**Kick-off memo: chairside dental robot**

A group of dental clinics can't find enough chairside assistants. It wants a robot arm on a wheeled cart that stands beside the patient and holds the mouth mirror and the suction tip, so that the dentist keeps both hands for the work. The group's own technicians will look after the machines. We plan 30 a year.

What it must do:
- Carry up to 0.2 kg at each instrument. The mirror has a 5 mm stem and must hold a cheek aside with 5 N.
- Bring both tips into one mouth, 450 mm beyond the cart's nearest end and 950 to 1,050 mm above the floor.
- Stop when a patient pushes on either instrument with 10 N or less, from any direction.
- Stay where it is when the mains fails. One hand must then be able to move it off the patient with no more than 40 N.
- Take its settings without the dentist's hands leaving the mouth.
- Draw 30 litres of air a minute from the clinic's suction line at 0.2 bar vacuum.

Limits:
- The cart itself covers no more than 750 x 550 mm of floor and weighs no more than 85 kg. One person rolls it from room to room.
- It runs from a 230 V socket and draws 570 W at most.
- IEC 60601-1 applies. It must not tip on a 5° slope in any working position, nor on 10° when made ready for moving.
- Whatever enters the mouth comes off without tools and withstands the 134 °C autoclave. Everything else is wiped with disinfectant. The whole suction path must be open to cleaning or changing by hand.
- Expect 100 height changes a day for ten years.

Parts and making should cost no more than €18,000 a machine, with no tooling that 30 a year can't repay. Processes and suppliers are open.

**Design reasoning**

**Forces at the patient**

1. **Stop at 7 N.** The mirror needs 5 N and the patient may feel at most 10 N, so 7 N sits between them. With the arm stretched out level, the farther tip can be 0.88 m from the shoulder: 7 x 0.88 = 6.2 Nm.

2. **The arm's own weight decides the shoulder.** I estimate 0.9 kg of upper arm at 0.15 m, 1.7 kg of elbow at 0.29 m, 0.5 kg of forearm at 0.40 m, 1.2 kg of holders at 0.60 m and 0.4 kg of payload at up to 0.88 m. That is 9.81 x 1.90 = 18.6 Nm, or 24.8 Nm with the push.

**Reaching past the cart**

3. **The column stands at one end.** In the middle of the base plate it would be 0.2 m farther back. In its working pose the suction tip would then reach only about 440 mm past the plate's end, short of the 450 mm, and the column would cut the cabinet in two. At the end, a 292 mm upper arm is enough.

4. **A lift sets the height.** Raising the tip 100 mm with the upper arm takes it from 40.5° to 83° and draws the tip back 185 mm, so everything must be trimmed again. A lift with 170 mm of stroke keeps the pose. Its 0.85 Nm gear motor on a 5 mm lead gives 2π x 0.85 x 0.9 / 0.005 = 960 N. I rate it at 800 N, against about 160 N of moving weight. A brake holds the ball screw.

5. **The column's cover is the carriage.** A separate carriage plate would be one more machined part inside the same walls. Instead, the 4 mm folded cover is screwed to four guide blocks and the nut housing. Folding isn't accurate enough for rails, so shims of 1.5 to 2.5 mm take up the error.

**One joint, used three times**

6. **Base, shoulder and elbow are identical.** The elbow needs only 6.5 + 4.1 = 10.6 Nm, and a smaller one would relieve the shoulder. But three alike mean 90 of each part a year instead of 60 of one kind and 30 of another, and the cost target decides that. Each has:
   - a size-17 strain-wave set, rated 24 Nm and 52 Nm at peak
   - a 0.4 Nm frameless motor, which gives 0.4 x 101 x 0.7 = 28 Nm
   - a 0.4 Nm brake, which holds about 40 Nm through the gear
   - a crossed-roller bearing, 50 x 66 x 8.

7. **Links meet on Ø60 spigots.** Two Ø4 dowels on a 25 mm radius carry the torque: 52 / (2 x 0.025) = 1,040 N each, or 83 MPa. Their uneven spacing lets a link fit one way only. Four cables, at most 7.6 mm side by side, pass through each joint's 8 mm tube.

**Feeling a push**

8. **A six-axis force sensor carries the whole forearm.** Motor current would be cheaper, but 7 N at the elbow is at most 4.1 Nm of 24, which gear friction can hide. A push that points through a joint's axis makes no torque at all. The sensor reads all three forces in steps of 0.2 N.

**Holding two instruments**

9. **Motors trim the roll, hands set the rest.** The forearm roll has 2.5 Nm, against 7 N at about 0.3 m = 2.1 Nm. Each holder roll has 1.2 Nm, against 5 N x 0.21 m = 1.05 Nm. At 7 N it needs 1.5 Nm, under its 1.6 Nm peak.

10. **Each knuckle slips.** Disc springs press a steel tongue between two bronze washers with 700 N: 2 x 0.2 x 700 x 5.9 mm = 1.65 Nm. The mirror yields at a little over 8 N, above the stop. A lock nut sets this and takes up wear.

11. **The last link is PPSU.** It withstands the autoclave and insulates the instrument from the arm. An index plunger releases it without tools.

**Suction, cables and stops**

12. **The suction hose runs outside.** A 9 mm hose doesn't fit the joints' 8 mm tubes, and nobody could clean it there. Outside, hose, strainer and pinch valve can all be reached. No bore is narrower than the tip's 4 mm.

13. **The lift's harness hangs in a wide loop.** Its legs are √(41² + 99²) = 107 mm apart, so it rolls at a 53.6 mm radius. The thickest cable, 5.5 mm, needs 7.5 x 5.5 = 41 mm.

14. **A stop brakes first and cuts power later.** Either stop button halts the axes and closes the brakes. Two contactors drop 0.2 s later, so the tools don't sink. While it is held, a guarded button lifts the three arm brakes from a battery, also when there is no mains. A foot control and touchscreen give the commands.

**Keeping the cart upright**

15. **Weight sits low.** The base plate is 10 mm steel, about 14 kg. Both supplies and the battery are on the lower rail. Above it, the cabinet is 1.5 mm sheet and the column aluminium.

16. **Side feet catch a lean.** Castors swung inward stand only 140 - 36 = 104 mm from the middle. So a bent steel bar on each side, between the castors, reaches out to 270 mm. It ends 22 mm above the floor, to clear 20 mm door sills, and lands when the cart has leaned by 22 / (270 - 104), or 7.5°. On a 10° slope the centre of mass, about 0.5 m up, has then moved 0.5 x tan 17.5° = 0.16 m downhill, well inside the foot.

**Making**

Nothing needs a mould or a casting.
- Cabinet, door and lid: DC01, laser-cut, folded and powder coated. Bends share one inside radius.
- Side feet: S235 bar, 50 x 10 mm, bent and powder coated.
- Column cover and screen housing: 5052 sheet, folded and welded.
- Upright: 6061 plate, with both rail seats milled in one set-up.
- Joint housings: 6061, milled, bores first while the block is square.
- Flanges, carriers and adapters: turned aluminium. Bearing seats and spigots that must run true share one chucking where the shape allows.
- Forearm and holder bodies: stainless 303, turned, with fine threads so that no flange bolts show.
- Rods: 304 bar, bent. Links: PPSU, turned and milled.

**Bought**

Strain-wave sets, motors, brakes, encoders, force sensor, rails, ball screw, castors, supplies, safety relay, controller, touchscreen, 22 mm controls, pinch valve, foot control.

**Assembly and service**

1. Build the upright with rails, screw, motor and harness; bolt it to the base plate and fit the castors and side feet.
2. Slide on the column cover, gauge the gaps, shim, and tighten the nut's screws last.
3. Build and wire the arm on the bench, close its joints, then bolt it to the column.
4. Fit cabinet, lid, tray, electrics and door, then bellows and screen.
5. Add rods, holders, links and instruments. Set the knuckles with a force gauge.

The bellows peel off for work on the lift. Each joint's board lies under its cap.

**Check against the brief**

- Payload 0.2 kg each: met; at full stretch 18.6 Nm against 24 Nm, and 24.8 Nm for the moment of a 7 N push, against about 49 Nm at the motor's peak.
- Cheek load 5 N: met with the mirror alone, by a thin margin; 1.05 Nm against 1.2 Nm at the holder roll. With 0.2 kg hanging on it as well, the roll can need 7 x 0.21 = 1.47 Nm, which only the motor's 1.6 Nm peak covers. Its brake must carry a lasting hold, to be tested.
- Reach 450 mm: met by the suction tip, 540 mm in its working pose, at 922 to 1,092 mm over the lift's stroke. Both tips in one mouth: not shown. As drawn, the mirror reaches only about 370 mm and stands about 190 mm from the suction tip. Roll and knuckle settings that bring the tips together, with the tools clear of each other, must be worked out and then tested.
- Stop by 10 N: not yet shown, to be tested. The controller stops at 7 N. While the mirror holds a cheek, that alone would let a push against it reach 5 + 7 = 12 N, so the controller also stops at a 7 N change from that hold. It must zero the payload's 3.9 N too, or an upward push could reach 10.9 N.
- Holding without mains: met at the arm's three joints by their brakes, about 40 Nm against 18.6 Nm at the shoulder. The brake torques of lift and rolls are still to be had from their makers and checked. One-hand release: missed. One hand lifts the arm with about 30 N, estimated and to be tested, but the other must hold the release button. A guarded pedal, wired alongside it, must let a foot do that. How its contacts join both stop channels and the brakes' release, and which way its cable takes to the lift, is still to be worked out.
- Hands-free settings: met in part. The foot control commands the motors; the knuckles and tool clamps are set by hand beforehand. Will the clinics accept that, or pay for driven knuckles?
- Suction 30 l/min: about 35 estimated, to be tested.
- Floor area: met; about 680 x 500 mm with the castors and their brake pedals swung out, 540 mm wide with side feet, against 750 x 550 mm.
- Mass 85 kg: estimated 67 to 82 kg, to be weighed. Rolling by one person is to be tried at that weight.
- 570 W: not yet shown; it hangs on a limit in the controller and on the supplies' efficiency. If all loads peaked at once, they would take 48 x 7.5 + 24 x 7.5 = 540 W, or about 600 W from the socket with supplies of 90% efficiency. So the controller holds the 48 V rail to 6.5 A: (312 + 180) / 0.9 = 547 W. The supplies must reach at least 87%, to be checked: 492 / 0.87 = 566 W. The draw in normal work is to be tested.
- IEC 60601-1: to be tested. I estimate tipping at 8° with the arm stretched sideways at full height, and at about 10° with the lift down and the arm drawn in. Castors swung inward narrow the base. So the side feet catch it 270 mm from the middle.
- Tool-free removal: met by thumb screws and latch. Autoclave: met by the steel suction tip and the PPSU of the links; the bought mirror, the thumb screws' soft plastic tips and the links' bonded bushes are to be tested.
- Cleaning of the suction path: met for hose, pinch valve and strainer. The self-sealing coupling can only be flushed, which is to be tested, so two thumb screws make it changeable by hand. They stand 14 mm from the middle of its 15 mm body. The tool clamps' 15 mm heads would foul it by 1 mm; these are 10 mm wide and clear it by 1.5 mm.
- Wiping with disinfectant: to be tested on paint, bellows, cable jackets and glued clips, with the agents the clinics use.
- Height changes: met by the cables, rated for 5 million strokes against 365,000. The bellows are to be tested. For screw, guides and gear motor, the life over 365,000 x 0.17 m = 62 km must be worked out from their ratings.
- Cost: not costed; parts and making must be added up against the €18,000 before release. Three like joints, bought controls and mould-free processes serve it.

Weak spots:
- A push at the top can tip the cart. It is moved with the lift down and the arm drawn in, and carries a no-pushing sign. The side feet must be tested for that too.
- The force sensor doesn't see contact with the upper arm, so a stop on such contact is missed. A pressure-sensitive sleeve there must trip the safety relay by way of the arm's bus and the controller, as the sensor does. Its shape round the six connectors and its lead into the bus are still to be worked out.
- Turned sideways, the upper arm can come down over the column's top. So the stop buttons sit in the column's sides, where it can't trap a hand on them, and over the top the controller keeps it at least 15° above level.

The model that follows has neither the upper arm's sleeve nor the release pedal yet. I hold its release for both.

design.py (build123d, millimetres) builds the pieces and their assembly, and ends with product, the parts list, where each made piece names the folder of its shop programs. Its other words: bodies: what moves as one, the first standing still; joins: how the copies of a body hold; joints: a tree, each at 0 in the pose drawn; stops: copies that meet at the end of a range; couples: gears, screws, belts and cables; cables: drawn only; order: each copy with the way it comes from, and how far; show: about six seconds of the product at work; beside: lies by the product; slings: cloth or cord fast to two bodies; yearly: how many are made in a year; spec: the ratings, loads, sizes and flows of such a product; drives: what moves each axis; tools: tool points with their payload. Part 1 of 5:

FILE: design.py
"""Chairside dental assistant robot: a wheeled control cabinet, a lift column, a three-joint arm and two tool holders."""
import math
from contextlib import contextmanager

from build123d import *


# ---------------------------------------------------------------- cart
CAB_LENGTH, CAB_HALF, CAB_TOP = 400, 175, 840       # the cabinet runs from x = -400 to the column at x = 0
BASE_TOP, BASE_THICK, BASE_NOSE = 133, 10, 115
SHEET, RETURN = 1.5, 30                             # all bends have one thickness as inside radius
CASTOR_D, CASTOR_TRAIL, CASTOR_BOLTS = 100, 36, (80, 48)
CASTORS = [(-350, -140, 176), (60, -140, 8), (-350, 140, 190), (60, 140, 230)]  # x, y, swivel angle
FLOOR_BOLTS = [(x, y) for x in (-280, -60) for y in (-80, 80)]
SIDE_FOOT_X, SIDE_FOOT_Y, SIDE_FOOT_GAP = -90, (85, 270), 22  # between the circles in which the castors swing; the gap is to the floor
SIDE_FOOT_WIDE, SIDE_FOOT_THICK, SIDE_FOOT_BOLTS = 50, 10, [(x, y) for x in (-15, 15) for y in (105, 155)]
HATCH = ((-320, -70), (-110, 110))                  # opening under the lid
TRAY, TRAY_FLOOR = ((-335, -33), (-145, 145)), CAB_TOP - 16  # it shuts that opening off from the mains, and catches spills
TRAY_SPACERS, TRAY_STUD = [(x, y) for x in (-300, -90) for y in (-122, 122)], (-200, 40)
LID_TOP, LID_END, LID_GRIP, LID_LIP, LID_TABS = 864, -40, 41, 14, (-100, 100)
LID_LOCK = (-248, -98)
DOOR_FACE, DOOR_DEPTH, DOOR_MID, DOOR_HEIGHT = -195, 18, 485, 700
DOOR_SIDE_DEPTH, GASKET = 18.6, 3                   # the sides meet the foam on the cabinet's bends; squeezed by a third all round
HINGE_PIN, HINGE_Z = (-404, -188), (DOOR_MID - 205, DOOR_MID + 205)
HINGE_WALL_SCREWS, HINGE_DOOR_SCREWS = [(28, -18), (28, 18)], [(5.5, -8), (5.5, 8)]  # y, z from the pin
DOOR_LOCKS = [(-70, DOOR_MID - 280), (-70, DOOR_MID + 280)]
ISOLATOR, ISOLATOR_SCREWS, LAMP = (-265, 743), 48, (-162, 743)
DIAL, DIAL_FACE, DIAL_SCREWS = (-205, 577), (58, 86), 94
GRILLE, GRILLE_SIZE, GRILLE_CUT, FAN_SCREWS = (-205, 240), 105, 92, 71.5
LEGENDS, LEGEND_SIZE, LEGEND_SCREWS = [(-267, 802), (-205, 647)], (68, 17), 60
PANEL_HOLE = 22.3                                   # IEC 60947-5-1 mounting hole
INLET, PEDAL_GLAND, GROMMETS = (60, 220), (-120, 154), [(0, 215), (85, 530), (-100, 670)]  # y, z in the end walls
DOOR_WIRES, DOOR_CLAMP_Z = (-325, -163, 6.5), 440   # x and y of the first low-voltage cable behind the door, and their spacing
DOOR_WAYS, MAINS_D, MAINS_PITCH, MAINS_HIGH = 6, 6.5, 22, 7  # the two sheathed mains cables cross the hinge by themselves
MAINS_STUDS = {"cart": (-70, 700), "door": (-340, 650)}  # their clamps: y, z in the end wall; x, z in the door
LID_STUD = (-200, 852)                              # x, z in the lid's far skirt
EARTH_STUDS = {"cart": (0, 260), "door": (-183.5, 400)}  # y, z in the end wall and in the door's flange
BACK_PLATE, BACK_FACE = ((-360, -40), (190, 790)), 157
BACK_SPACERS = [(x, z) for x in (-345, -55) for z in (205, 775)]
DIN_RAILS, DIN_SCREWS, CONTROLLER, RESISTOR = (310, 700), (-335, -65), (-235, 505), (-85, 505)
CONTROLLER_SCREWS, RESISTOR_SCREWS = (140, 115), 120

# ---------------------------------------------------------------- lift
COLUMN_BACK, COLUMN_FRONT, COLUMN_BOTTOM, COLUMN_TOP = 2, 110, 253, 905
COVER_WALL, COVER_RADIUS, SHELF_THICK = 4, 5, 10
COVER_X, COVER_Y = COLUMN_FRONT - COVER_WALL, CAB_HALF - COVER_WALL  # the cover's inner faces
STROKE = (-20, 150)
BLOCK_Z, BLOCK_HOLES, BLOCK_HEIGHT, RAIL_X = (416.5, 505), 26, 28, 22.5  # size-15 guide blocks
SHIM = 2                                            # between the cover and its blocks and nut: 1.5 to 2.5 as measured, so an M4 x 10 enters a block's 5 deep thread by 3.5 to 4.5
RAIL_Y, RAIL_BOTTOM, RAIL_LENGTH, RAIL_PITCH = COVER_Y - SHIM - BLOCK_HEIGHT, 355, 340, 60
RAIL_HOLES = [RAIL_BOTTOM + 20 + RAIL_PITCH * k for k in range(6)]
UPRIGHT_BACK, UPRIGHT_FACE, UPRIGHT_TOP, RAIL_SHOULDER = 15, 35, 720, 3
UPRIGHT_BOLTS = (-78, -47, 47, 78)
SCREW_X, SCREW_LEAD, NUT_Z, NUT_HOLES, NUT_BORE = 60, 5, 495, (40, 24), 28.04
NUT_FLANGE_HOLES = [(19 * math.sin(math.radians(a)), 19 * math.cos(math.radians(a))) for a in (45, 135, 225, 315)]  # DIN 69051, PCD 38
FIXED_END_Z, FLOAT_END_Z, SUPPORT_HOLES = 410, 685, 46  # BK12 and BF12
GUSSET_Y, GUSSET_THICK, GUSSET_TOP, GUSSET_FOOT_X = 47, 10, 328, 72
GUSSET_SCREWS, BRACKET_SCREWS, BRACKET_THICK, MOTOR_HOLES = (190, 290), (48, 68), 8, 49.5
SWITCH_Y, SWITCH_Z = 36, (NUT_Z + STROKE[0] - 14, NUT_Z + STROKE[1] + 14)
SADDLE_HEIGHT, SADDLE_HOLES, SLEEVE_D, SLEEVE_LOOP = 15, (16, 30), 18, 470  # the harness hangs between a saddle on the upright and one on the cover
# Its rolling loop spans the whole bay, from the guide blocks to the nut housing, so each saddle's foot points along y toward the other
SADDLES, SADDLE_FEET = [(UPRIGHT_FACE + SADDLE_HEIGHT, -136, 590), (COVER_X - SADDLE_HEIGHT, -37, 660)], (1, -1)
SADDLE_SCREWS = [[(y + side * along, z) for along in SADDLE_HOLES] for (_, y, z), side in zip(SADDLES, SADDLE_FEET)]
HARNESS_FAN_Z = 720                                 # the cables part here, and so stay above the floating support at the stroke's foot
PLEAT_OUT, PLEAT_DEPTH, PLEATS = (113, 176), 15, 13
FRAME_SCREWS = [(92, -75), (92, 75), (60, -154), (60, 154)]
HOOD, HOOD_SCREWS = (-39, -2), [(9, y) for y in (-110, 0, 110)]
STOP_BUTTON, RELEASE_BUTTON = (75, 840), (78, 770)  # x, z: a stop button sits in each of the cover's sides, the brakes' release in the far one
# The suction line runs down the outside of that side, where all of it can be wiped, opened and changed by hand
HOSE_X, HOSE_HIGH, HOSE_BORE, HOSE_CLIP_Z, STRAINER_Z, VALVE_Z, HOSE_PORT_Z = 26, 8, 4.5, 895, 835, 765, 700
STRAINER_SCREWS, VALVE_SCREWS, HOSE_PORT_SCREWS = [(15, 17), (-15, -17)], [(0, 24), (0, -24)], [(14, 0), (-14, 0)]  # from their middles
VALVE_HEAD, STRAINER_BARB, HOSE_PORT_BARB = 24, 36, 25
SHELF_EARTH, SHELF_BORE = (20, -40), 30.04
FLANGE_MID, FLANGE_SIZE, SCREEN_SHEET = 710, (310, 350), 2
FLANGE_SCREWS = [(y, FLANGE_MID + 83 * k) for k in (-2, -1, 0, 1, 2) for y in ((-145, -80, 0, 80, 145) if abs(k) == 2 else (-145, 145))]
WEDGE_X, WEDGE_Z, WEDGE_HALF, WEDGE_TILT = 177, (671, 857), 138, 22
BEZEL_SIZE, BEZEL_WINDOW, SCREEN_CUT, SCREEN_SCREWS = (290, 204), (222, 162), (192, 138), (202, 90)
BEZEL_SCREWS = [(x, y) for x in (-120, -40, 40, 120) for y in (-88, 88)] + [(x, y) for x in (-127, 127) for y in (-70, 0, 70)]
SCREEN_CABLE_HOLE = (-60, 770)

# ---------------------------------------------------------------- arm
ARM_BASE, PEDESTAL_HEIGHT, PEDESTAL_PCD, DOWEL_AT = (64, 34), 16, 44, (0, 22)
UPPER_ARM, SHOULDER_ANGLE, FOREARM_DROOP = 292, 40.5, 6.5
# A joint lies along z
JOINT_D, HOUSING_FRONT, HOUSING_BACK, CAP_THICK = 80, 5, 95, 3
NECK_Z, NECK_D, NECK_OUT, NECK_BLEND = 48, 74, 50, 3
SPIGOT_D, SPIGOT_LENGTH, SPIGOT_PLAY = 60, 8, 0.04  # every link meets the next on this spigot
SPIGOT_SCREWS = range(30, 360, 60)
LINK_DOWELS, LINK_DOWEL_R, LINK_DOWEL_DEPTH, NECK_DOWEL_DEPTH = (75, 285), 25, 6, 4.5  # two 4 mm dowels carry the torque, and fit one way only
ROLLER_Z, ROLLER_IN, ROLLER_OUT, ROLLER_WIDTH = 6, 50, 66, 8  # crossed-roller ring RA5008
ROLLER_SHOULDER, ROLLER_RELIEF = 53.5, 0.5          # its inner ring's shoulders end here, and stand clear of rollers and outer ring
SPLINE_Z, GEAR_D, GEAR_PCD, GEAR_RATIO = 20, 60, 54, 100  # strain-wave set, size 17: the circular spline
HAT_Z, HAT_D, HAT_PCD, GEAR_WALL = 36.5, 72, 66, 39  # and the flexspline's flange, which comes in from behind
STATOR_Z, STATOR_D, SLEEVE_OUT, PLATE_Z, PLATE_TOP, ROOM_D = 45, 50, 59.5, 62, 68, 73
FRONT_BEARING_Z, CLAMP_PCD, FLANGE_PCD, SPACER_PCD, BRAKE_PCD, PLATE_PCD = 13, 73, 38, 63, 37, 55
GEAR_ROOM, SEAL_D = 61, 26
SEAT_6802, JOURNAL_6802 = 24.02 / 2, 15.01 / 2      # radii: H7 seats, k6 journals
SEAT_6801, SEAT_688 = ((d - 0.01) / 2 for d in (21, 16))  # N7
JOURNAL_6801, JOURNAL_688 = ((d - 0.01) / 2 for d in (12, 8))  # g6
CLAMP_GAP, PRELOAD_ROOM = 0.2, 1                    # the gap lets the screws clamp the roller rings; a wave washer takes up the motor shaft's end play
CLAMP_THREADS, HAT_THREADS, PLATE_THREADS, OUTPUT_THREADS, ADAPTER_THREADS = 7.5, 7.5, 7, 10.5, 8.5  # depths of the blind ones
BOARD_Z, BOARD_D, BOARD_THICK, CAP_PAD = 83, 71, 1.6, 95  # the cap seats on the housing's rim alone, 0.4 clear of the spacers
CORE_TUBE, CORE_JOURNAL, CORE_BORE, CORE_END, BUSH_LENGTH = 11, 9.97, 8, 89.5, 6
ENCODER_Z, ENCODER_HUB, ENCODER_ACCESS = 86.1, 4, 196  # a plugged hole at this angle leads the key to the ring's set screw
# Side-entry headers with their plugs: length along the lead, width, height. The trunk's is Micro-Fit 3.0, the bus's JST PH
HEADERS = {"Trunk header": (17.6, 9.7, 7.5), "Bus header": (9.6, 12, 5), "Lead header": (4.4, 7, 5)}
BOARD_SOCKETS = {"trunk in": ("Trunk header", -14, -16.5, 140), "trunk out": ("Trunk header", 14, -16.5, 40), "bus in": ("Bus header", 0, -28, 90),
                 "bus out": ("Bus header", 21.5, 3.5, 0), "motor": ("Lead header", 0, 22, 90), "brake": ("Lead header", -22, 0, 180)}  # x, y, the lead's way out; all under the cap
TRUNK_PEG = (3, 3.5)                                # the hole for a trunk header's peg: diameter, and how far it lies behind the middle
EARTH_ANGLE, EARTH_POST, EARTH_LEADS, RING_THICK, RING_LENGTH = 337, 20, {"out": 75, "in": 125}, 0.8, 10.5  # a post on the motor plate, and the ways its two ring terminals point
BOARD_NOTCHES = [(0, 28, 18), (90, 29.5, 8), (180, 30, 5), (EARTH_ANGLE, 27, 12)]  # angle, radius of the floor, width: for trunk, motor and brake leads, and the earth post
READ_HEAD_R = 11
TUBE_D, TUBE_WALL, TUBE_SEAT, COLLAR_D, TUBE_SCREW_Z = 60, 4, 2, 76, 7
TUBE_LENGTH = UPPER_ARM - 2 * (NECK_OUT + TUBE_SEAT)
SOCKET_FACE, SOCKET_LEAN = 28.8, 16
LOW_SOCKETS, HIGH_SOCKETS = [(99, SOCKET_LEAN), (99, -SOCKET_LEAN)], [(along, SOCKET_LEAN * (-1) ** k) for k, along in enumerate((178, 187, 196, 209))]  # from the shoulder; degrees toward the door
TOOL_BOARD_D, TOOL_BOARD_PCD, TOOL_BOARD_Z = 50, 40, 12
TOOL_SOCKETS = {"bus in": 38, "suction": 82, "mirror": 180, "bus out": 278, "forearm": 322}  # angles; all face the tube
TOOL_SOCKET_R = 20.5
FOREARM_OFFSET, STEM_D, STEM_SEAT, STEM_SCREWS, STEM_END = 43, 16, 7, (13, 21), 36
# The whole forearm hangs on a six-axis force sensor behind the elbow. Both its faces have four M4, a centring recess and a dowel hole
SENSOR_D, SENSOR_THICK, SENSOR_BORE, SENSOR_PCD, SENSOR_THREADS, SENSOR_PILOT, SENSOR_DOWEL = 60, 20, 12, 48, 7, (20, 2), (0, 20)

# ---------------------------------------------------------------- forearm and holders
# Forearm places are measured from the elbow axis
FORE_BARREL, FORE_WALL, FORE_NOSE_END, FORK_END, FORE_MOTOR_PCD = (53, 122), (107.5, 110), 140, 156, 15
FORE_STEP, FORE_BEAD = 90, 8
FORE_MOTOR_LENGTH, HOLDER_MOTOR_LENGTH, MOTOR_TAIL = 47, 56, (16, 20)  # the tail holds brake and encoder: diameter, length
FORE_SHAFT, HOLDER_SHAFT, HEX_PLAY = (5, 8), (4, 7), 0.04  # the motors' hexagon shafts: across flats, length
HUB_REACH, HUB_SCREW_AT, HUB_SCREW = 0.8, 1.5, (2.5, 2.5)  # a spindle reaches this far into its barrel's wall; its set screw stands this far before the wall; thread, length
FORK_FLAT, SPINDLE_FLAT, KEY_HOLE_ANGLE = 30, 90, 60  # angles of the flats that those screws press on, and of the key's hole in a holder barrel, between two motor screws
MOTOR_PLUG = (3, 10, 3)                             # in a holder motor's tail: thickness, width, and its length inside and outside
FORK_TURN, ROD_OFFSET, ROD_D, ROD_ROOT, ROD_BEND_AT, ROD_RADIUS = 25, 4.5, 8, 144, 181, 24
ROD_FLAT = (0.8, 6)                                 # depth and length, under the fork's screw
ROD_PIN_D, ROD_PIN_AT = 3, 6                        # a cross pin, this far from a rod's end, clocks its clamp block and carries the torque
RODS = {"mirror": (14.5, 100), "suction": (22, 121)}  # bend, length beyond it
HOLDER_POSE = {"mirror": (-1, 153, 11, -36, -26.5, -90), "suction": (1, 40.5, 104.5, 4, -29.5, 0)}  # side, rod, block, roll, knuckle, clamp
BLOCK_ROD_TIP, BLOCK_ROD_SLANT, BLOCK_TAIL, BLOCK_HALF, PINCH_AT = (-23, 4), 30, 36, 10, (-17, -2)
BARREL_D, BARREL, BARREL_THREAD, HOLDER_WALL, HOLDER_MOTOR_PCD = 22, (-77, 10), (20, 0.75), (-3.5, -1), 14
HOLDER_TOP, NOSE_END, KNUCKLE_Z, SPINDLE_END = -97, 60, 80, 89
NOSE_FLATS = (20, 17, 31)                           # across, from, to
# The knuckle: a lock nut on the pivot screw squeezes five disc springs by 1.05, to 700 N. They press the tongue between two bronze washers that the slot's floor
# keeps from turning: 2 x 0.2 x 700 N x 5.9 mm = 1.65 Nm. The nut is set with a force gauge until the mirror yields at 8.5 N, above the 7 N that stop the arm, and it
# takes up tolerances and wear
TONGUE, TONGUE_R, TONGUE_LENGTH, SLOT_FLOOR, KNUCKLE_RANGE = 4.6, 8.5, 14.5, 8.8, 60
PIVOT_D, PIVOT_SEAT, PIVOT_SHOULDER, PIVOT_THREAD, PIVOT_HEAD = 6, 7, 16, 9.5, (10, 4.5)  # ISO 7379; its head's seat is measured from the spindle's axis
FRICTION_D, FRICTION_THICK, SPRING_D, SPRING_STACK, PIVOT_WASHER = 16, 1.5, 14, 4.45, 1.6
LINK_START, PEG_D, PEG_END = 15.5, 8, 40            # the link slips off the tongue's peg for the autoclave
LATCH_Z, LATCH_HOLE, LATCH_STROKE = 31, (3, 3.5), 3.5  # an index plunger in the link wedges its taper pin into this hole in the peg: diameter, depth
BUSH_THREAD, BUSH_LONG = (6, 0.75), 5.5  # plunger and thumb screw's bush are bonded into the link
STEM_NOTCH = (1.7, 4.6)  # the thumb screw's tip stands in a notch in the mirror's stem: its floor from the axis, its length
LINK_D, LINK_END, CLAMP_FLATS, CLAMP_END, TOOL_Z, TOOL_SLANT, TOOL_D = 16, 88, 17, 114, 103.5, 40, 5
TIP_BACK, TIP_STRAIGHT, TIP_BEND, TIP_RADIUS, TIP_NOSE = 32, 78, 45, 25, 29
PEDAL_AT, PEDAL_TURN = (196, -707), -20.5

# ---------------------------------------------------------------- features
CUT = Mode.SUBTRACT
PITCH = {2: 0.4, 2.5: 0.45, 3: 0.5, 4: 0.7, 5: 0.8, 6: 1, 8: 1.25}
CLEAR = {2: 2.4, 2.5: 2.9, 3: 3.4, 4: 4.5, 5: 5.5, 6: 6.6, 8: 9}
CORE = {2: 1.6, 2.5: 2.05, 3: 2.5, 4: 3.3, 5: 4.2, 6: 5, 8: 6.8}
CLINCH = {3: (4.2, 6.3, 1.5), 4: (5.4, 7.9, 2)}  # self-clinching nuts: hole, body, height
X, Y, Z = Vector(1, 0, 0), Vector(0, 1, 0), Vector(0, 0, 1)
STANDING = (Align.CENTER, Align.CENTER, Align.MIN)


def polar(r, angle, z=0):
    return (r * math.cos(math.radians(angle)), r * math.sin(math.radians(angle)), z)


def radial(r, angle, z):
    """The spot and the way of a hole that points at the z axis."""
    return [polar(r, angle, z)], -Vector(polar(1, angle))


def circle_of(pcd, count, z, start=0):
    return [polar(pcd / 2, start + 360 * k / count, z) for k in range(count)]


def corners_of(wide, high, middle=(0, 0)):
    return [(middle[0] + a * wide / 2, middle[1] + b * high / 2) for a in (-1, 1) for b in (-1, 1)]


def about(middle, size):
    return (middle - size / 2, middle + size / 2)


def facing(spot, way):
    return Plane(origin=tuple(Vector(spot)), z_dir=tuple(Vector(way))).location


def block(xs, ys, zs, mode=Mode.ADD):
    with Locations((sum(xs) / 2, sum(ys) / 2, sum(zs) / 2)):
        Box(abs(xs[1] - xs[0]), abs(ys[1] - ys[0]), abs(zs[1] - zs[0]), mode=mode)


def posts(spots, way, d, length, mode=Mode.ADD):
    with Locations(*[facing(s, way) for s in spots]):
        Cylinder(d / 2, length, align=STANDING, mode=mode)


def disc(d, z0, z1, mode=Mode.ADD):
    posts([(0, 0, z0)], Z, d, z1 - z0, mode)


def holes(spots, way, d, depth):
    posts(spots, way, d, depth, CUT)


def blind_threads(spots, way, d, depth):
    """Thread to depth, the tap drill two and a half pitches further, and its point."""
    drilled = depth + 2.5 * PITCH[d]
    holes(spots, way, d, depth)
    holes(spots, way, CORE[d], drilled)
    with Locations(*[facing(Vector(s) + Vector(way) * drilled, way) for s in spots]):
        Cone(CORE[d] / 2, 0, 0.3 * CORE[d], align=STANDING, mode=CUT)


def sunk_holes(spots, way, d, depth, sink):
    """Clearance holes for ISO 10642 screws, with a countersink of that diameter."""
    holes(spots, way, CLEAR[d], depth)
    with Locations(*[facing(s, way) for s in spots]):
        Cone(sink / 2, 0, sink / 2, align=STANDING, mode=CUT)


def broken(points):
    """The corners of an outline; a third number chamfers that corner."""
    out = []
    for k, p in enumerate(points):
        if len(p) == 2:
            out.append(p)
            continue
        for q in (points[k - 1], points[(k + 1) % len(points)]):
            share = p[2] / math.dist(p[:2], q[:2])
            out.append((p[0] + (q[0] - p[0]) * share, p[1] + (q[1] - p[1]) * share))
    return out


def outline(points, plane=Plane.XY, radius=0):
    with BuildSketch(plane) as sketch:
        with BuildLine():
            Polyline(*broken(points), close=True)
        make_face()
        if radius:
            fillet(sketch.vertices(), radius)
    return sketch.sketch


def rounded(xs, ys, radius, plane=Plane.XY):
    return outline([(xs[0], ys[0]), (xs[1], ys[0]), (xs[1], ys[1]), (xs[0], ys[1])], plane, radius)


def turned(points, mode=Mode.ADD):
    """Revolves an outline of (radius, z) about z."""
    revolve(outline(points, Plane.XZ), Axis.Z, mode=mode)


def hexagon(flats, z0, z1, mode=Mode.ADD):
    extrude(outline([p[:2] for p in circle_of(flats / math.cos(math.pi / 6), 6, 0)], Plane.XY.offset(z0)), z1 - z0, dir=Z, mode=mode)


def flange(start, end, out, up, leg, thick, angle=90, radius=None):
    """Folds a flange on the edge of a sheet. start and end lie on its outer face; it leaves along out and turns toward up."""
    radius = radius or thick
    at = lambda r, a, on=0: Vector(r * math.sin(math.radians(a)), radius + thick - r * math.cos(math.radians(a))) + Vector(polar(on, a))
    with BuildSketch(Plane(origin=start, x_dir=out, z_dir=Vector(out).cross(Vector(up)))) as section:
        with BuildLine():
            for r in (radius, radius + thick):
                ThreePointArc(at(r, 0), at(r, angle / 2), at(r, angle))
            Line(at(radius, 0), at(radius + thick, 0))
            Polyline(at(radius, angle), at(radius, angle, leg), at(radius + thick, angle, leg), at(radius + thick, angle))
        make_face()
    edge = Vector(end) - Vector(start)
    extrude(section.sketch, edge.length, dir=edge.normalized())


def side_view(y):
    """The plane for outlines of (x, z) at that y."""
    return Plane.XZ.offset(-y)


def bent_path(first, angle, radius, last):
    """A centre line that comes along x, and turns toward y round the origin; first and last are measured from that corner."""
    with BuildLine() as path:
        FilletPolyline((-first, 0, 0), (0, 0, 0), polar(last, angle), radius=radius)
    return path.line


# ---------------------------------------------------------------- cabinet
BEND = 2 * SHEET  # outer radius of the cabinet's bends


def make_base_plate():
    with BuildPart() as part:
        extrude(rounded((-CAB_LENGTH, BASE_NOSE), (-CAB_HALF, CAB_HALF), 3, Plane.XY.offset(BASE_TOP)), -BASE_THICK)
        top = lambda spots: [(x, y, BASE_TOP) for x, y in spots]
        holes(top(p for x, y, _ in CASTORS for p in corners_of(*CASTOR_BOLTS, (x, y))), -Z, 8, BASE_THICK)
        holes(top(FLOOR_BOLTS), -Z, 6, BASE_THICK)
        holes(top((SIDE_FOOT_X + x, side * y) for side in (-1, 1) for x, y in SIDE_FOOT_BOLTS), -Z, 6, BASE_THICK)
        holes(top(FRAME_SCREWS), -Z, 4, BASE_THICK)
        holes(top(((UPRIGHT_BACK + UPRIGHT_FACE) / 2, y) for y in UPRIGHT_BOLTS), -Z, CLEAR[8], BASE_THICK)
        holes(top((GUSSET_FOOT_X, side * GUSSET_Y) for side in (-1, 1)), -Z, CLEAR[6], BASE_THICK)
    return part.part


def make_side_foot():
    # It catches the cart when that leans over castors swung inward
    top, bend, half = BASE_TOP - BASE_THICK, 2 * SIDE_FOOT_THICK, SIDE_FOOT_WIDE / 2
    edge = SIDE_FOOT_Y[1] - bend
    with BuildPart() as part:
        block((-half, half), (SIDE_FOOT_Y[0], edge), (top - SIDE_FOOT_THICK, top))
        flange((-half, edge, top), (half, edge, top), Y, -Z, top - SIDE_FOOT_GAP - bend, SIDE_FOOT_THICK)
        holes([(x, y, top) for x, y in SIDE_FOOT_BOLTS], -Z, CLEAR[6], SIDE_FOOT_THICK)
    return part.part


def make_cabinet_shell():
    # The end wall and the back wall
    x, edge = -CAB_LENGTH, CAB_HALF - BEND
    with BuildPart() as part:
        block((x, x + SHEET), (-edge, edge), (BASE_TOP, CAB_TOP))
        block((x, x + SHEET), (2 - edge, edge - 2), (CAB_TOP, LID_TOP - 3))  # closes the lid's grip
        flange((x, edge, BASE_TOP), (x, edge, CAB_TOP), Y, X, CAB_LENGTH - BEND, SHEET)
        flange((x, -edge, BASE_TOP), (x, -edge, CAB_TOP), -Y, X, RETURN - BEND, SHEET)
        holes([(x, HINGE_PIN[1] + y, z + dz) for z in HINGE_Z for y, dz in HINGE_WALL_SCREWS], X, CLINCH[4][0], SHEET)
        holes([(x, *PEDAL_GLAND)], X, 16.2, SHEET)
        holes([(x, *EARTH_STUDS["cart"])], X, 4, SHEET)
        block((x, x + SHEET), about(INLET[0], 29), about(INLET[1], 22), CUT)  # IEC 60320 C14
        holes([(x, INLET[0] + dy, INLET[1]) for dy in (-20, 20)], X, CLINCH[3][0], SHEET)
        holes([(sx, CAB_HALF, sz) for sx, sz in BACK_SPACERS], -Y, 7.1, SHEET)
        for k in range(6):  # air outlet
            extrude(rounded(about(-CAB_LENGTH / 2, 160), about(745 + 12 * k, 5), 2, side_view(CAB_HALF)), SHEET, dir=-Y, mode=CUT)
    return part.part


def make_column_wall():
    edge = CAB_HALF - BEND
    with BuildPart() as part:
        block((-SHEET, 0), (-edge, CAB_HALF - SHEET), (BASE_TOP, CAB_TOP))
        flange((0, -edge, BASE_TOP), (0, -edge, CAB_TOP), -Y, -X, RETURN - BEND, SHEET)
        holes([(0, y, z) for y, z in GROMMETS], -X, 25, SHEET)
    return part.part


def cabinet_deck(z, up):
    """Floor or roof: it lies between the walls, and its flange completes the door's frame."""
    x0, x1, y0, y1 = SHEET - CAB_LENGTH, -SHEET, BEND - CAB_HALF, CAB_HALF - SHEET
    extrude(outline([(x0, y0), (x1, y0), (x1, y1), (x0, y1, 2)], Plane.XY.offset(z)), SHEET, dir=up)
    flange((RETURN + 0.3 - CAB_LENGTH, y0, z), (-RETURN - 0.3, y0, z), -Y, up, RETURN - BEND, SHEET)


def make_cabinet_floor():
    with BuildPart() as part:
        cabinet_deck(BASE_TOP, Z)
        holes([(x, y, BASE_TOP) for x, y in FLOOR_BOLTS], Z, CLEAR[6], SHEET)
    return part.part


def make_cabinet_roof():
    with BuildPart() as part:
        cabinet_deck(CAB_TOP, -Z)
        extrude(rounded(*HATCH, 10, Plane.XY.offset(CAB_TOP)), -SHEET, mode=CUT)
        holes([(x, y, CAB_TOP) for x, y in TRAY_SPACERS], -Z, 7.1, SHEET)
        for y in LID_TABS:
            block(about(LID_END - SHEET / 2, 2.5), about(y, 21), (CAB_TOP - SHEET, CAB_TOP), CUT)
    return part.part


def make_roof_tray():
    # Screwed on from inside, so that only the door's key leads to it; its corners and screws are sealed with silicone
    z = TRAY_FLOOR - SHEET
    (x0, x1), (y0, y1), leg = *((low + BEND, high - BEND) for low, high in TRAY), CAB_TOP - SHEET - 0.5 - z - BEND
    with BuildPart() as part:
        block((x0, x1), (y0, y1), (z, TRAY_FLOOR))
        for x, out in ((x0, -X), (x1, X)):
            flange((x, y0, z), (x, y1, z), out, Z, leg, SHEET)
        for y, out in ((y0, -Y), (y1, Y)):
            flange((x0, y, z), (x1, y, z), out, Z, leg, SHEET)
        holes([(x, y, z) for x, y in TRAY_SPACERS], Z, CLEAR[5], SHEET)
        holes([(*TRAY_STUD, z)], Z, 4, SHEET)
    return part.part


def make_lid():
    x0, x1, edge, skirt = BEND - CAB_LENGTH - LID_GRIP, LID_END - BEND, CAB_HALF - BEND, LID_TOP - CAB_TOP - BEND
    with BuildPart() as part:
        block((x0, x1), (-edge, edge), (LID_TOP - SHEET, LID_TOP))
        flange((x0, -edge, LID_TOP), (x0, edge, LID_TOP), -X, -Z, LID_LIP - BEND, SHEET)
        flange((x1, -edge, LID_TOP), (x1, edge, LID_TOP), X, -Z, skirt, SHEET)
        for side in (-1, 1):
            flange((-CAB_LENGTH, side * edge, LID_TOP), (x1, side * edge, LID_TOP), Y * side, -Z, skirt, SHEET)
        for y in LID_TABS:
            block((LID_END - SHEET, LID_END), about(y, 20), (CAB_TOP - 6, CAB_TOP))
        holes([(*LID_LOCK, LID_TOP)], -Z, PANEL_HOLE, SHEET)
        holes([(LID_STUD[0], CAB_HALF, LID_STUD[1])], -Y, 4, SHEET)
    return part.part


def on_door(spots, behind=0):
    return [(x, DOOR_FACE + behind, z) for x, z in spots]


def make_door():
    (x0, x1), (z0, z1), face = (BEND - CAB_LENGTH, -BEND), about(DOOR_MID, DOOR_HEIGHT - 2 * BEND), DOOR_FACE
    with BuildPart() as part:
        block((x0, x1), (face, face + SHEET), (z0, z1))
        for x, out in ((x0, -X), (x1, X)):
            flange((x, face, z0), (x, face, z1), out, Y, DOOR_SIDE_DEPTH - BEND, SHEET)
        for z, out in ((z0, -Z), (z1, Z)):
            flange((x0, face, z), (x1, face, z), out, Y, DOOR_DEPTH - BEND, SHEET)
        holes(on_door([*DOOR_LOCKS, LAMP]), Y, PANEL_HOLE, SHEET)
        holes(on_door([ISOLATOR]), Y, 12, SHEET)
        holes(on_door(corners_of(ISOLATOR_SCREWS, ISOLATOR_SCREWS, ISOLATOR)), Y, CLEAR[4], SHEET)
        holes(on_door((DIAL[0], z) for z in about(DIAL[1], DIAL_SCREWS)), Y, CLEAR[3], SHEET)
        holes(on_door((x, z) for mid, z in LEGENDS for x in about(mid, LEGEND_SCREWS)), Y, CLEAR[2], SHEET)
        block(about(DIAL[0], DIAL_FACE[0] + 0.6), (face, face + SHEET), about(DIAL[1], DIAL_FACE[1] + 0.6), CUT)
        block(about(GRILLE[0], GRILLE_CUT), (face, face + SHEET), about(GRILLE[1], GRILLE_CUT), CUT)
        holes([(-CAB_LENGTH, HINGE_PIN[1] + y, z + dz) for z in HINGE_Z for y, dz in HINGE_DOOR_SCREWS], X, CLEAR[4], SHEET)
        holes([(-CAB_LENGTH, *EARTH_STUDS["door"])], X, 4, SHEET)
    return part.part


def make_legend_plate():
    with BuildPart() as part:
        extrude(rounded(about(0, LEGEND_SIZE[0]), about(0, LEGEND_SIZE[1]), 1), SHEET)
        holes([(x, 0, 0) for x in about(0, LEGEND_SCREWS)], Z, CLEAR[2], SHEET)
    return part.part


def make_lamp_plate():
    with BuildPart() as part:
        extrude(rounded((-18, 18), (-19, 32), 1), SHEET)
        disc(PANEL_HOLE, 0, SHEET, CUT)
    return part.part


BACK_NUTS = [(x, z) for x in DIN_SCREWS for z in DIN_RAILS] + [(RESISTOR[0], z) for z in about(RESISTOR[1], RESISTOR_SCREWS)]


def make_back_plate():
    # Carries the electrics
    face = lambda spots: [(x, BACK_FACE, z) for x, z in spots]
    with BuildPart() as part:
        extrude(rounded(*BACK_PLATE, 5, side_view(BACK_FACE)), 2, dir=Y)
        holes(face(BACK_SPACERS), Y, CLEAR[5], 2)
        holes(face(corners_of(*CONTROLLER_SCREWS, CONTROLLER)), Y, CLEAR[3], 2)
        holes(face(BACK_NUTS), Y, CLINCH[4][0], 2)
    return part.part


# ---------------------------------------------------------------- lift
UPRIGHT_WINDOWS = [((-35, 35), (160, 350))] + [(sorted((s * a, s * b)), zs) for s in (-1, 1)
                                               for a, b, zs in ((68, 118, (170, 340)), (52, 115, (380, 560)), (52, 115, (620, 700)))]
FIXED_END_HOLES = [(y, FIXED_END_Z + dz) for y in about(0, SUPPORT_HOLES) for dz in (6, 19)]
FLOAT_END_HOLES = [(y, FLOAT_END_Z + 10) for y in about(0, SUPPORT_HOLES)]
SWITCH_HOLES = [(SWITCH_Y + dy, z) for z in SWITCH_Z for dy in (0, 9)]


def make_upright():
    # The rails lie on its edges, against a shoulder
    thick, seat = UPRIGHT_FACE - UPRIGHT_BACK, RAIL_X + 7.5
    face = lambda spots: [(UPRIGHT_FACE, y, z) for y, z in spots]
    with BuildPart() as part:
        block((UPRIGHT_BACK, seat), (-RAIL_Y, RAIL_Y), (BASE_TOP, UPRIGHT_TOP))
        block((seat, UPRIGHT_FACE), about(0, 2 * (RAIL_Y + RAIL_SHOULDER)), (BASE_TOP, UPRIGHT_TOP))
        for ys, zs in UPRIGHT_WINDOWS:
            extrude(rounded(ys, zs, 6, Plane.YZ.offset(UPRIGHT_BACK)), thick, mode=CUT)
        for side in (-1, 1):
            blind_threads([(RAIL_X, side * RAIL_Y, z) for z in RAIL_HOLES], -Y * side, 4, 12)
        blind_threads([(UPRIGHT_BACK + thick / 2, y, BASE_TOP) for y in UPRIGHT_BOLTS], Z, 8, 18)
        holes(face((side * GUSSET_Y, z) for side in (-1, 1) for z in GUSSET_SCREWS), -X, CLEAR[6], thick)
        holes(face(FIXED_END_HOLES + FLOAT_END_HOLES), -X, 6, thick)
        blind_threads(face(SWITCH_HOLES), -X, 3, 8)
        holes(face(SADDLE_SCREWS[0]), -X, CLEAR[4], thick)
    return part.part


def make_gusset():
    # It braces the upright and carries the motor bracket
    with BuildPart() as part:
        extrude(outline([(UPRIGHT_FACE, BASE_TOP), (85, BASE_TOP), (85, BASE_TOP + 25), (78, GUSSET_TOP), (UPRIGHT_FACE, GUSSET_TOP)], side_view(-GUSSET_THICK / 2)),
                GUSSET_THICK, dir=Y)
        blind_threads([(UPRIGHT_FACE, 0, z) for z in GUSSET_SCREWS], X, 6, 12)
        blind_threads([(GUSSET_FOOT_X, 0, BASE_TOP)], Z, 6, 12)
        blind_threads([(x, 0, GUSSET_TOP) for x in BRACKET_SCREWS], -Z, 5, 10)
    return part.part


def make_motor_bracket():
    # Its tongue reaches into the upright's window
    half = [(92, GUSSET_Y + 9), (UPRIGHT_FACE + 1, GUSSET_Y + 9), (UPRIGHT_FACE + 1, 32), (26, 32)]
    with BuildPart() as part:
        extrude(outline(half + [(x, -y) for x, y in half[::-1]], Plane.XY.offset(GUSSET_TOP), 2), BRACKET_THICK, dir=Z)
        holes([(SCREW_X, 0, GUSSET_TOP)], Z, 24.2, BRACKET_THICK)
        holes([(x, y, GUSSET_TOP) for x, y in corners_of(MOTOR_HOLES, MOTOR_HOLES, (SCREW_X, 0))], Z, CLEAR[4], BRACKET_THICK)
        holes([(x, side * GUSSET_Y, GUSSET_TOP) for x in BRACKET_SCREWS for side in (-1, 1)], Z, CLEAR[5], BRACKET_THICK)
    return part.part


def make_nut_housing():
    # Its origin lies on the screw's axis
    reach = COVER_X - SHIM - SCREW_X
    with BuildPart() as part:
        extrude(rounded((-21, reach), (-26, 26), 1, Plane.XY.offset(-20)), 40)
        turned([(0, -20), (NUT_BORE / 2 + 0.5, -20), (NUT_BORE / 2, -19.5), (NUT_BORE / 2, 20), (0, 20)], CUT)
        blind_threads([(x, y, -20) for x, y in NUT_FLANGE_HOLES], Z, 5, 12)
        blind_threads([(reach, y, z) for y, z in corners_of(*NUT_HOLES)], -X, 5, 10)
    return part.part


def shim(size, spots, d):
    with BuildPart() as part:
        extrude(rounded(about(0, size[0]), about(0, size[1]), 2), SHIM)
        holes([(x, y, 0) for x, y in spots], Z, CLEAR[d], SHIM)
    return part.part


def make_guide_shim():
    return shim((35, 39), corners_of(BLOCK_HOLES, BLOCK_HOLES), 4)


def make_nut_shim():
    return shim((52, 38), corners_of(*NUT_HOLES), 5)


BLOCK_SCREWS = [p for z in BLOCK_Z for p in corners_of(BLOCK_HOLES, BLOCK_HOLES, (RAIL_X, z))]


def on_far_side(z, spots=((0, 0),), x=HOSE_X):
    """Places on the cover's far side, about that middle, as seen from outside."""
    return [(x - dx, CAB_HALF, z + dz) for dx, dz in spots]


FAR_THREADS = on_far_side(STRAINER_Z, STRAINER_SCREWS) + on_far_side(HOSE_PORT_Z, HOSE_PORT_SCREWS)


def make_column_cover():
    """It is the lift's carriage too: the guide blocks and the nut housing are screwed to it."""
    outer = COVER_RADIUS + COVER_WALL
    front = lambda spots: [(COLUMN_FRONT, y, z) for y, z in spots]
    with BuildPart() as part:
        block((COVER_X, COLUMN_FRONT), (outer - CAB_HALF, CAB_HALF - outer), (COLUMN_BOTTOM, COLUMN_TOP))
        for side in (-1, 1):
            y = side * (CAB_HALF - outer)
            flange((COLUMN_FRONT, y, COLUMN_BOTTOM), (COLUMN_FRONT, y, COLUMN_TOP), Y * side, -X, COLUMN_FRONT - COLUMN_BACK - outer, COVER_WALL,
                   radius=COVER_RADIUS)
            holes([(x, side * CAB_HALF, z) for x, z in BLOCK_SCREWS], -Y * side, CLEAR[4], COVER_WALL)
            holes([(STOP_BUTTON[0], side * CAB_HALF, STOP_BUTTON[1])], -Y * side, PANEL_HOLE, COVER_WALL)
        holes(front(corners_of(*NUT_HOLES, (0, NUT_Z))), -X, CLEAR[5], COVER_WALL)
        holes(front(FLANGE_SCREWS), -X, 3, COVER_WALL)
        holes(front([SCREEN_CABLE_HOLE]), -X, 30, COVER_WALL)
        sunk_holes(front(SADDLE_SCREWS[1]), -X, 4, COVER_WALL, 9)
        holes(FAR_THREADS, -Y, 4, COVER_WALL)
        holes(on_far_side(VALVE_Z, VALVE_SCREWS), -Y, CLEAR[4], COVER_WALL)
        holes(on_far_side(VALVE_Z), -Y, VALVE_HEAD + 1, COVER_WALL)
        holes(on_far_side(RELEASE_BUTTON[1], x=RELEASE_BUTTON[0]), -Y, PANEL_HOLE, COVER_WALL)
    return part.part


def inside_cover(z):
    """The outline between the cover's walls."""
    with BuildSketch(Plane.XY.offset(z)) as sketch:
        with Locations(((COLUMN_BACK + COVER_X) / 2, 0)):
            Rectangle(COVER_X - COLUMN_BACK, 2 * COVER_Y)
        fillet(sketch.vertices().group_by(Axis.X)[-1], COVER_RADIUS + 0.5)
    return sketch.sketch


def make_cover_rim():
    # Takes the top of the lower bellows
    with BuildPart() as part:
        extrude(inside_cover(COLUMN_BOTTOM), COVER_WALL)
        extrude(rounded((-10, COVER_X - 10), (10 - COVER_Y, COVER_Y - 10), 4, Plane.XY.offset(COLUMN_BOTTOM)), COVER_WALL, mode=CUT)
    return part.part


PEDESTAL_BOLTS = [(ARM_BASE[0] + x, ARM_BASE[1] + y) for x, y, _ in circle_of(PEDESTAL_PCD, 4, 0, 45)]


def make_arm_shelf():
    under = lambda spots: [(x, y, COLUMN_TOP - SHELF_THICK) for x, y in spots]
    with BuildPart() as part:
        extrude(inside_cover(COLUMN_TOP), -SHELF_THICK)
        holes(under([ARM_BASE]), Z, SHELF_BORE, SHELF_THICK)
        holes(under(PEDESTAL_BOLTS), Z, CLEAR[6], SHELF_THICK)
        holes(under(PEDESTAL_BOLTS), Z, 11, 1.5)
        holes(under([(ARM_BASE[0] + DOWEL_AT[0], ARM_BASE[1] + DOWEL_AT[1])]), Z, 4, SHELF_THICK)
        holes(under(HOOD_SCREWS), Z, 3, SHELF_THICK)
        blind_threads(under([SHELF_EARTH]), Z, 4, 5.5)
    return part.part


def u_shape(x, y, width, mouth=COLUMN_BACK):
    """Three sides of a frame, from its mouth to its back at x."""
    inner = x - math.copysign(width, x - mouth)
    return [(mouth, -y), (x, -y), (x, y), (mouth, y), (mouth, y - width), (inner, y - width), (inner, width - y), (mouth, width - y)]


def make_bellows_frame():
    with BuildPart() as part:
        extrude(outline(u_shape(PLEAT_OUT[0], CAB_HALF, 27), Plane.XY.offset(BASE_TOP), 2), 2, dir=Z)
        holes([(x, y, BASE_TOP) for x, y in FRAME_SCREWS], Z, CLEAR[4], 2)
    return part.part


def make_bellows_cap():
    with BuildPart() as part:
        extrude(rounded((HOOD[0], 15), (-CAB_HALF, CAB_HALF), 2, Plane.XY.offset(COLUMN_TOP)), SHEET)
        holes([(x, y, COLUMN_TOP) for x, y in HOOD_SCREWS], Z, CLEAR[3], SHEET)
    return part.part


def make_screen_flange():
    plane = Plane.YZ.offset(COLUMN_FRONT)
    with BuildPart() as part:
        extrude(rounded(about(0, FLANGE_SIZE[0]), about(FLANGE_MID, FLANGE_SIZE[1]), 3, plane), SCREEN_SHEET)
        extrude(rounded((-118, 118), (WEDGE_Z[0] + 10, WEDGE_Z[1] - 10), 5, plane), SCREEN_SHEET, mode=CUT)
        holes([(COLUMN_FRONT, y, z) for y, z in FLANGE_SCREWS], X, CLEAR[3], SCREEN_SHEET)
    return part.part


SCREEN = Plane(origin=(WEDGE_X, 0, sum(WEDGE_Z) / 2), x_dir=Y, z_dir=(math.cos(math.radians(WEDGE_TILT)), 0, math.sin(math.radians(WEDGE_TILT))))


def make_screen_wedge():
    t, outer, root, at = SCREEN_SHEET, 2 * SCREEN_SHEET, COLUMN_FRONT + SCREEN_SHEET, lambda *p: SCREEN.from_local_coords(p)
    half, edge = (WEDGE_Z[1] - WEDGE_Z[0]) / 2 / SCREEN.z_dir.X, WEDGE_HALF - outer
    ends = {side: side * (half - outer * math.tan(math.radians(90 - side * WEDGE_TILT) / 2)) for side in (-1, 1)}  # where the two bends begin
    with BuildPart() as part:
        extrude(rounded((-edge, edge), (ends[-1], ends[1]), 0, SCREEN), -t)
        for side, z in zip((-1, 1), WEDGE_Z):  # floor and roof
            flange(at(-edge, ends[side], 0), at(edge, ends[side], 0), SCREEN.y_dir * side, -SCREEN.z_dir, 3, t, 90 - side * WEDGE_TILT)
            block((root, at(0, ends[side], -outer).X - 3), about(0, 2 * (WEDGE_HALF - t - 0.5)), (z, z - side * t))
        low, high, roof = at(0, ends[-1], -outer - 1), at(0, ends[1], -outer - 1), at(0, ends[1], -outer).X - 3
        for side in (-1, 1):  # cheeks
            flange(at(side * edge, ends[-1], 0), at(side * edge, ends[1], 0), Y * side, -SCREEN.z_dir, 1, t)
            cheek = [(root, WEDGE_Z[0]), (low.X - 3, WEDGE_Z[0]), (low.X, low.Z), (high.X, high.Z), (roof, WEDGE_Z[1]), (root, WEDGE_Z[1])]
            extrude(outline(cheek, side_view(side * WEDGE_HALF)), t, dir=-Y * side)
        extrude(rounded(about(0, SCREEN_CUT[0]), about(0, SCREEN_CUT[1]), 1, SCREEN), -t, mode=CUT)
        holes([at(x, y, 0) for x, y in corners_of(*SCREEN_SCREWS)], -SCREEN.z_dir, CLEAR[3], t)
        holes([at(x, y, 0) for x, y in BEZEL_SCREWS], -SCREEN.z_dir, CLINCH[3][0], t)
    return part.part


def make_screen_bezel():
    with BuildPart() as part:
        extrude(rounded(about(0, BEZEL_SIZE[0]), about(0, BEZEL_SIZE[1]), 3), SCREEN_SHEET)
        extrude(rounded(about(0, BEZEL_WINDOW[0]), about(0, BEZEL_WINDOW[1]), 5), SCREEN_SHEET, mode=CUT)
        holes([(x, y, 0) for x, y in BEZEL_SCREWS], Z, CLEAR[3], SCREEN_SHEET)
    return part.part

# ---------------------------------------------------------------- arm joints
JOINT_R, SPIGOT_R, SOCKET_R = JOINT_D / 2, SPIGOT_D / 2, (SPIGOT_D + SPIGOT_PLAY) / 2
NECK = Pos(NECK_OUT, 0, NECK_Z) * Rot(0, 90, 0)  # where the next link's spigot enters a housing
SPIGOT_SINK = 7.2
DEEP_SEAT_D, DEEP_SINK = 67, 6.8  # in the pedestal and the necks the heads sit close to the spigot, so the screws work in shear and don't bend
CLAMP_SCREWS, GEAR_SCREWS = circle_of(CLAMP_PCD, 8, 0, 22.5), circle_of(GEAR_PCD, 8, 0, 22.5)
FLANGE_BOLTS, SPACERS, BRAKE_SCREWS = circle_of(FLANGE_PCD, 6, 0), circle_of(SPACER_PCD, 4, 0, 45), circle_of(BRAKE_PCD, 3, 0, 30)
HAT_SCREWS, PLATE_SCREWS, DOWELS = circle_of(HAT_PCD, 12, 0, 15), circle_of(PLATE_PCD, 4, 0, 25), [polar(LINK_DOWEL_R, a, -SPIGOT_LENGTH) for a in LINK_DOWELS]
ACCESS = facing(polar(JOINT_R, ENCODER_ACCESS, ENCODER_Z + ENCODER_HUB / 2), polar(1, ENCODER_ACCESS))
CABLE_SLOT, CABLE_SLOT_FLOOR = ((42, 75), 14), 33
EARTH_SPOT = polar(SPACER_PCD / 2, EARTH_ANGLE)


def at_height(spots, z):
    return [(x, y, z) for x, y, _ in spots]


def socket_screw_holes(frame, outside, sink=SPIGOT_SINK):
    """Six countersunk holes round a socket whose mouth is the frame's z = 0."""
    for a in SPIGOT_SCREWS:
        spot, middle = (frame * Pos(polar(outside / 2, a, -SPIGOT_LENGTH / 2))).position, (frame * Pos(0, 0, -SPIGOT_LENGTH / 2)).position
        sunk_holes([spot], (middle - spot).normalized(), 3, outside / 2 - SPIGOT_R + 1, sink)


def deep_screw_holes(frame, outside):
    """Six counterbores round a socket, each with a countersunk hole at its foot."""
    with Locations(*[frame * facing(polar(DEEP_SEAT_D / 2, a, -SPIGOT_LENGTH / 2), polar(1, a)) for a in SPIGOT_SCREWS]):
        Cylinder(DEEP_SINK / 2, (outside - DEEP_SEAT_D) / 2 + 1, align=STANDING, mode=CUT)
    socket_screw_holes(frame, DEEP_SEAT_D, DEEP_SINK)


def spigot_threads(depth):
    for a in SPIGOT_SCREWS:
        blind_threads([polar(SPIGOT_R, a, -SPIGOT_LENGTH / 2)], -Vector(polar(1, a)), 3, depth)


def dowel_holes(frame, way, d, depth):
    """Reamed to depth; the drill goes 1.5 further."""
    for spot in DOWELS:
        with Locations(frame * facing(spot, way)):
            Cylinder(d / 2, depth, align=STANDING, mode=CUT)
            Cylinder(1.9, depth + 1.5, align=STANDING, mode=CUT)
            with Locations((0, 0, depth + 1.5)):
                Cone(1.9, 0, 1.14, align=STANDING, mode=CUT)


HOUSING_BORE = [(0, HOUSING_FRONT), (ROLLER_OUT / 2 + 0.4, HOUSING_FRONT), (ROLLER_OUT / 2, HOUSING_FRONT + 0.4), (ROLLER_OUT / 2, ROLLER_Z + ROLLER_WIDTH),
                (GEAR_ROOM / 2, ROLLER_Z + ROLLER_WIDTH), (GEAR_ROOM / 2, HAT_Z), (HAT_D / 2 + 0.02, HAT_Z), (HAT_D / 2 + 0.02, PLATE_Z - 1),
                (ROOM_D / 2, PLATE_Z - 1), (ROOM_D / 2, HOUSING_BACK - 0.4), (ROOM_D / 2 + 0.4, HOUSING_BACK), (0, HOUSING_BACK)]


def make_joint_housing():
    with BuildPart() as part:
        disc(JOINT_D, HOUSING_FRONT, HOUSING_BACK)
        posts([(0, 0, NECK_Z)], X, NECK_D, NECK_OUT)
        fillet([e for e in part.edges() if e.geom_type not in (GeomType.LINE, GeomType.CIRCLE)], NECK_BLEND)
        turned(HOUSING_BORE, CUT)
        holes([(NECK_OUT, 0, NECK_Z)], -X, 2 * SOCKET_R, SPIGOT_LENGTH)
        with Locations(facing((NECK_OUT, 0, NECK_Z), -X)):
            Cone(SOCKET_R + 0.4, SOCKET_R, 0.4, align=STANDING, mode=CUT)
        extrude(rounded(about(0, CABLE_SLOT[1]), CABLE_SLOT[0], 6, Plane.YZ.offset(CABLE_SLOT_FLOOR)), NECK_OUT, mode=CUT)
        deep_screw_holes(NECK, NECK_D)
        blind_threads(at_height(CLAMP_SCREWS, HOUSING_FRONT), Z, 2.5, CLAMP_THREADS)
        dowel_holes(NECK, -Z, 4.03, NECK_DOWEL_DEPTH)
        blind_threads(at_height(HAT_SCREWS, HAT_Z), -Z, 3, HAT_THREADS)
        holes([ACCESS.position], -Vector(polar(1, ENCODER_ACCESS)), 4, 5)
    return part.part


SLEEVE_PROFILE = [(SEAL_D / 2 - 1.5, GEAR_WALL), (HAT_D / 2, GEAR_WALL, 0.4), (HAT_D / 2, STATOR_Z - 1, 0.3), (SLEEVE_OUT / 2, STATOR_Z - 1), (SLEEVE_OUT / 2, PLATE_Z, 0.3),
                  (STATOR_D / 2 + 0.02, PLATE_Z, 0.4), (STATOR_D / 2 + 0.02, STATOR_Z), (STATOR_D / 2 - 2, STATOR_Z), (STATOR_D / 2 - 2, STATOR_Z - 1),
                  (SEAL_D / 2, STATOR_Z - 1, 0.3), (SEAL_D / 2, GEAR_WALL + 1), (SEAL_D / 2 - 1.5, GEAR_WALL + 1)]


def make_motor_sleeve():
    """Holds stator and shaft seal, and clamps the flexspline's flange."""
    with BuildPart() as part:
        turned(SLEEVE_PROFILE)
        holes(at_height(HAT_SCREWS, GEAR_WALL), Z, CLEAR[3], STATOR_Z - 1 - GEAR_WALL)
        blind_threads(at_height(PLATE_SCREWS, PLATE_Z), -Z, 2.5, PLATE_THREADS)
    return part.part


CAP_PROFILE = [(0, HOUSING_BACK + 1.5), (28, HOUSING_BACK + 1.5), (28, CAP_PAD), (35, CAP_PAD), (35, HOUSING_BACK - 2), (ROOM_D / 2 - 0.04, HOUSING_BACK - 2, 0.4),
               (ROOM_D / 2 - 0.04, HOUSING_BACK), (JOINT_R, HOUSING_BACK, 0.3), (JOINT_R, HOUSING_BACK + CAP_THICK, 1.2), (0, HOUSING_BACK + CAP_THICK)]


def make_joint_cap():
    with BuildPart() as part:
        turned(CAP_PROFILE)
        sunk_holes(at_height(SPACERS, HOUSING_BACK + CAP_THICK), -Z, 3, 4, 6.72)
    return part.part


CLAMP_SCREW_SEAT = 3.2
CLAMP_RING_PROFILE = [(30.3, 1, 0.5), (JOINT_R, 1, 0.3), (JOINT_R, HOUSING_FRONT - CLAMP_GAP), (ROLLER_OUT / 2 - 0.03, HOUSING_FRONT - CLAMP_GAP),
                      (ROLLER_OUT / 2 - 0.03, ROLLER_Z, 0.3), (30.3, ROLLER_Z)]


def make_clamp_ring():
    with BuildPart() as part:
        turned(CLAMP_RING_PROFILE)
        holes(at_height(CLAMP_SCREWS, 1), Z, CLEAR[2.5], 4)
        holes(at_height(CLAMP_SCREWS, 1), Z, 5, CLAMP_SCREW_SEAT - 1)
    return part.part


SEAL_GROOVE = (2.2, 4.2, 29)  # O-ring 58 x 1.5: from, to, root radius
OUTPUT_PROFILE = [(CORE_BORE / 2, -SPIGOT_LENGTH, 1), (SPIGOT_R, -SPIGOT_LENGTH, 0.6), (SPIGOT_R, SEAL_GROOVE[0]), (SEAL_GROOVE[2], SEAL_GROOVE[0]),
                  (SEAL_GROOVE[2], SEAL_GROOVE[1]), (SPIGOT_R, SEAL_GROOVE[1]), (SPIGOT_R, ROLLER_Z - ROLLER_RELIEF, 0.2),
                  (ROLLER_SHOULDER / 2, ROLLER_Z - ROLLER_RELIEF), (ROLLER_SHOULDER / 2, ROLLER_Z), (ROLLER_IN / 2, ROLLER_Z),
                  (ROLLER_IN / 2, ROLLER_Z + 3 - CLAMP_GAP, 0.4), (CORE_TUBE / 2 + 0.025, ROLLER_Z + 3 - CLAMP_GAP, 0.4), (CORE_TUBE / 2 + 0.025, -3),
                  (CORE_BORE / 2, -3)]
FLANGE_BOLT_SEAT = -3.5


def make_output_flange():
    with BuildPart() as part:
        turned(OUTPUT_PROFILE)
        holes(at_height(FLANGE_BOLTS, -SPIGOT_LENGTH), Z, CLEAR[4], 17)
        holes(at_height(FLANGE_BOLTS, -SPIGOT_LENGTH), Z, 8, SPIGOT_LENGTH + FLANGE_BOLT_SEAT)
        spigot_threads(OUTPUT_THREADS)
        dowel_holes(Location(), Z, 4, LINK_DOWEL_DEPTH)
    return part.part


CARRIER_PROFILE = [(6, ROLLER_Z + 3), (ROLLER_IN / 2, ROLLER_Z + 3, 0.4), (ROLLER_IN / 2, ROLLER_Z + ROLLER_WIDTH), (ROLLER_SHOULDER / 2, ROLLER_Z + ROLLER_WIDTH),
                   (ROLLER_SHOULDER / 2, ROLLER_Z + ROLLER_WIDTH + ROLLER_RELIEF), (GEAR_D / 2, ROLLER_Z + ROLLER_WIDTH + ROLLER_RELIEF, 0.3),
                   (GEAR_D / 2, SPLINE_Z, 0.3), (24.01, SPLINE_Z, 0.3), (24.01, SPLINE_Z - 2), (SEAT_6802, SPLINE_Z - 2, 0.3),
                   (SEAT_6802, FRONT_BEARING_Z - PRELOAD_ROOM), (6, FRONT_BEARING_Z - PRELOAD_ROOM)]


def make_spline_carrier():
    with BuildPart() as part:
        turned(CARRIER_PROFILE)
        holes(at_height(FLANGE_BOLTS, ROLLER_Z + 3), Z, 4, 9)
        holes(at_height(GEAR_SCREWS, SPLINE_Z), -Z, 3, 6)
    return part.part


SHAFT_END, ROTOR_Z, WAVE_END = 81.5, STATOR_Z + 2, 30
CLIP_GROOVE = (SPLINE_Z - 1.1, SPLINE_Z, 8.1)  # DIN 471, 17: from, to, root radius
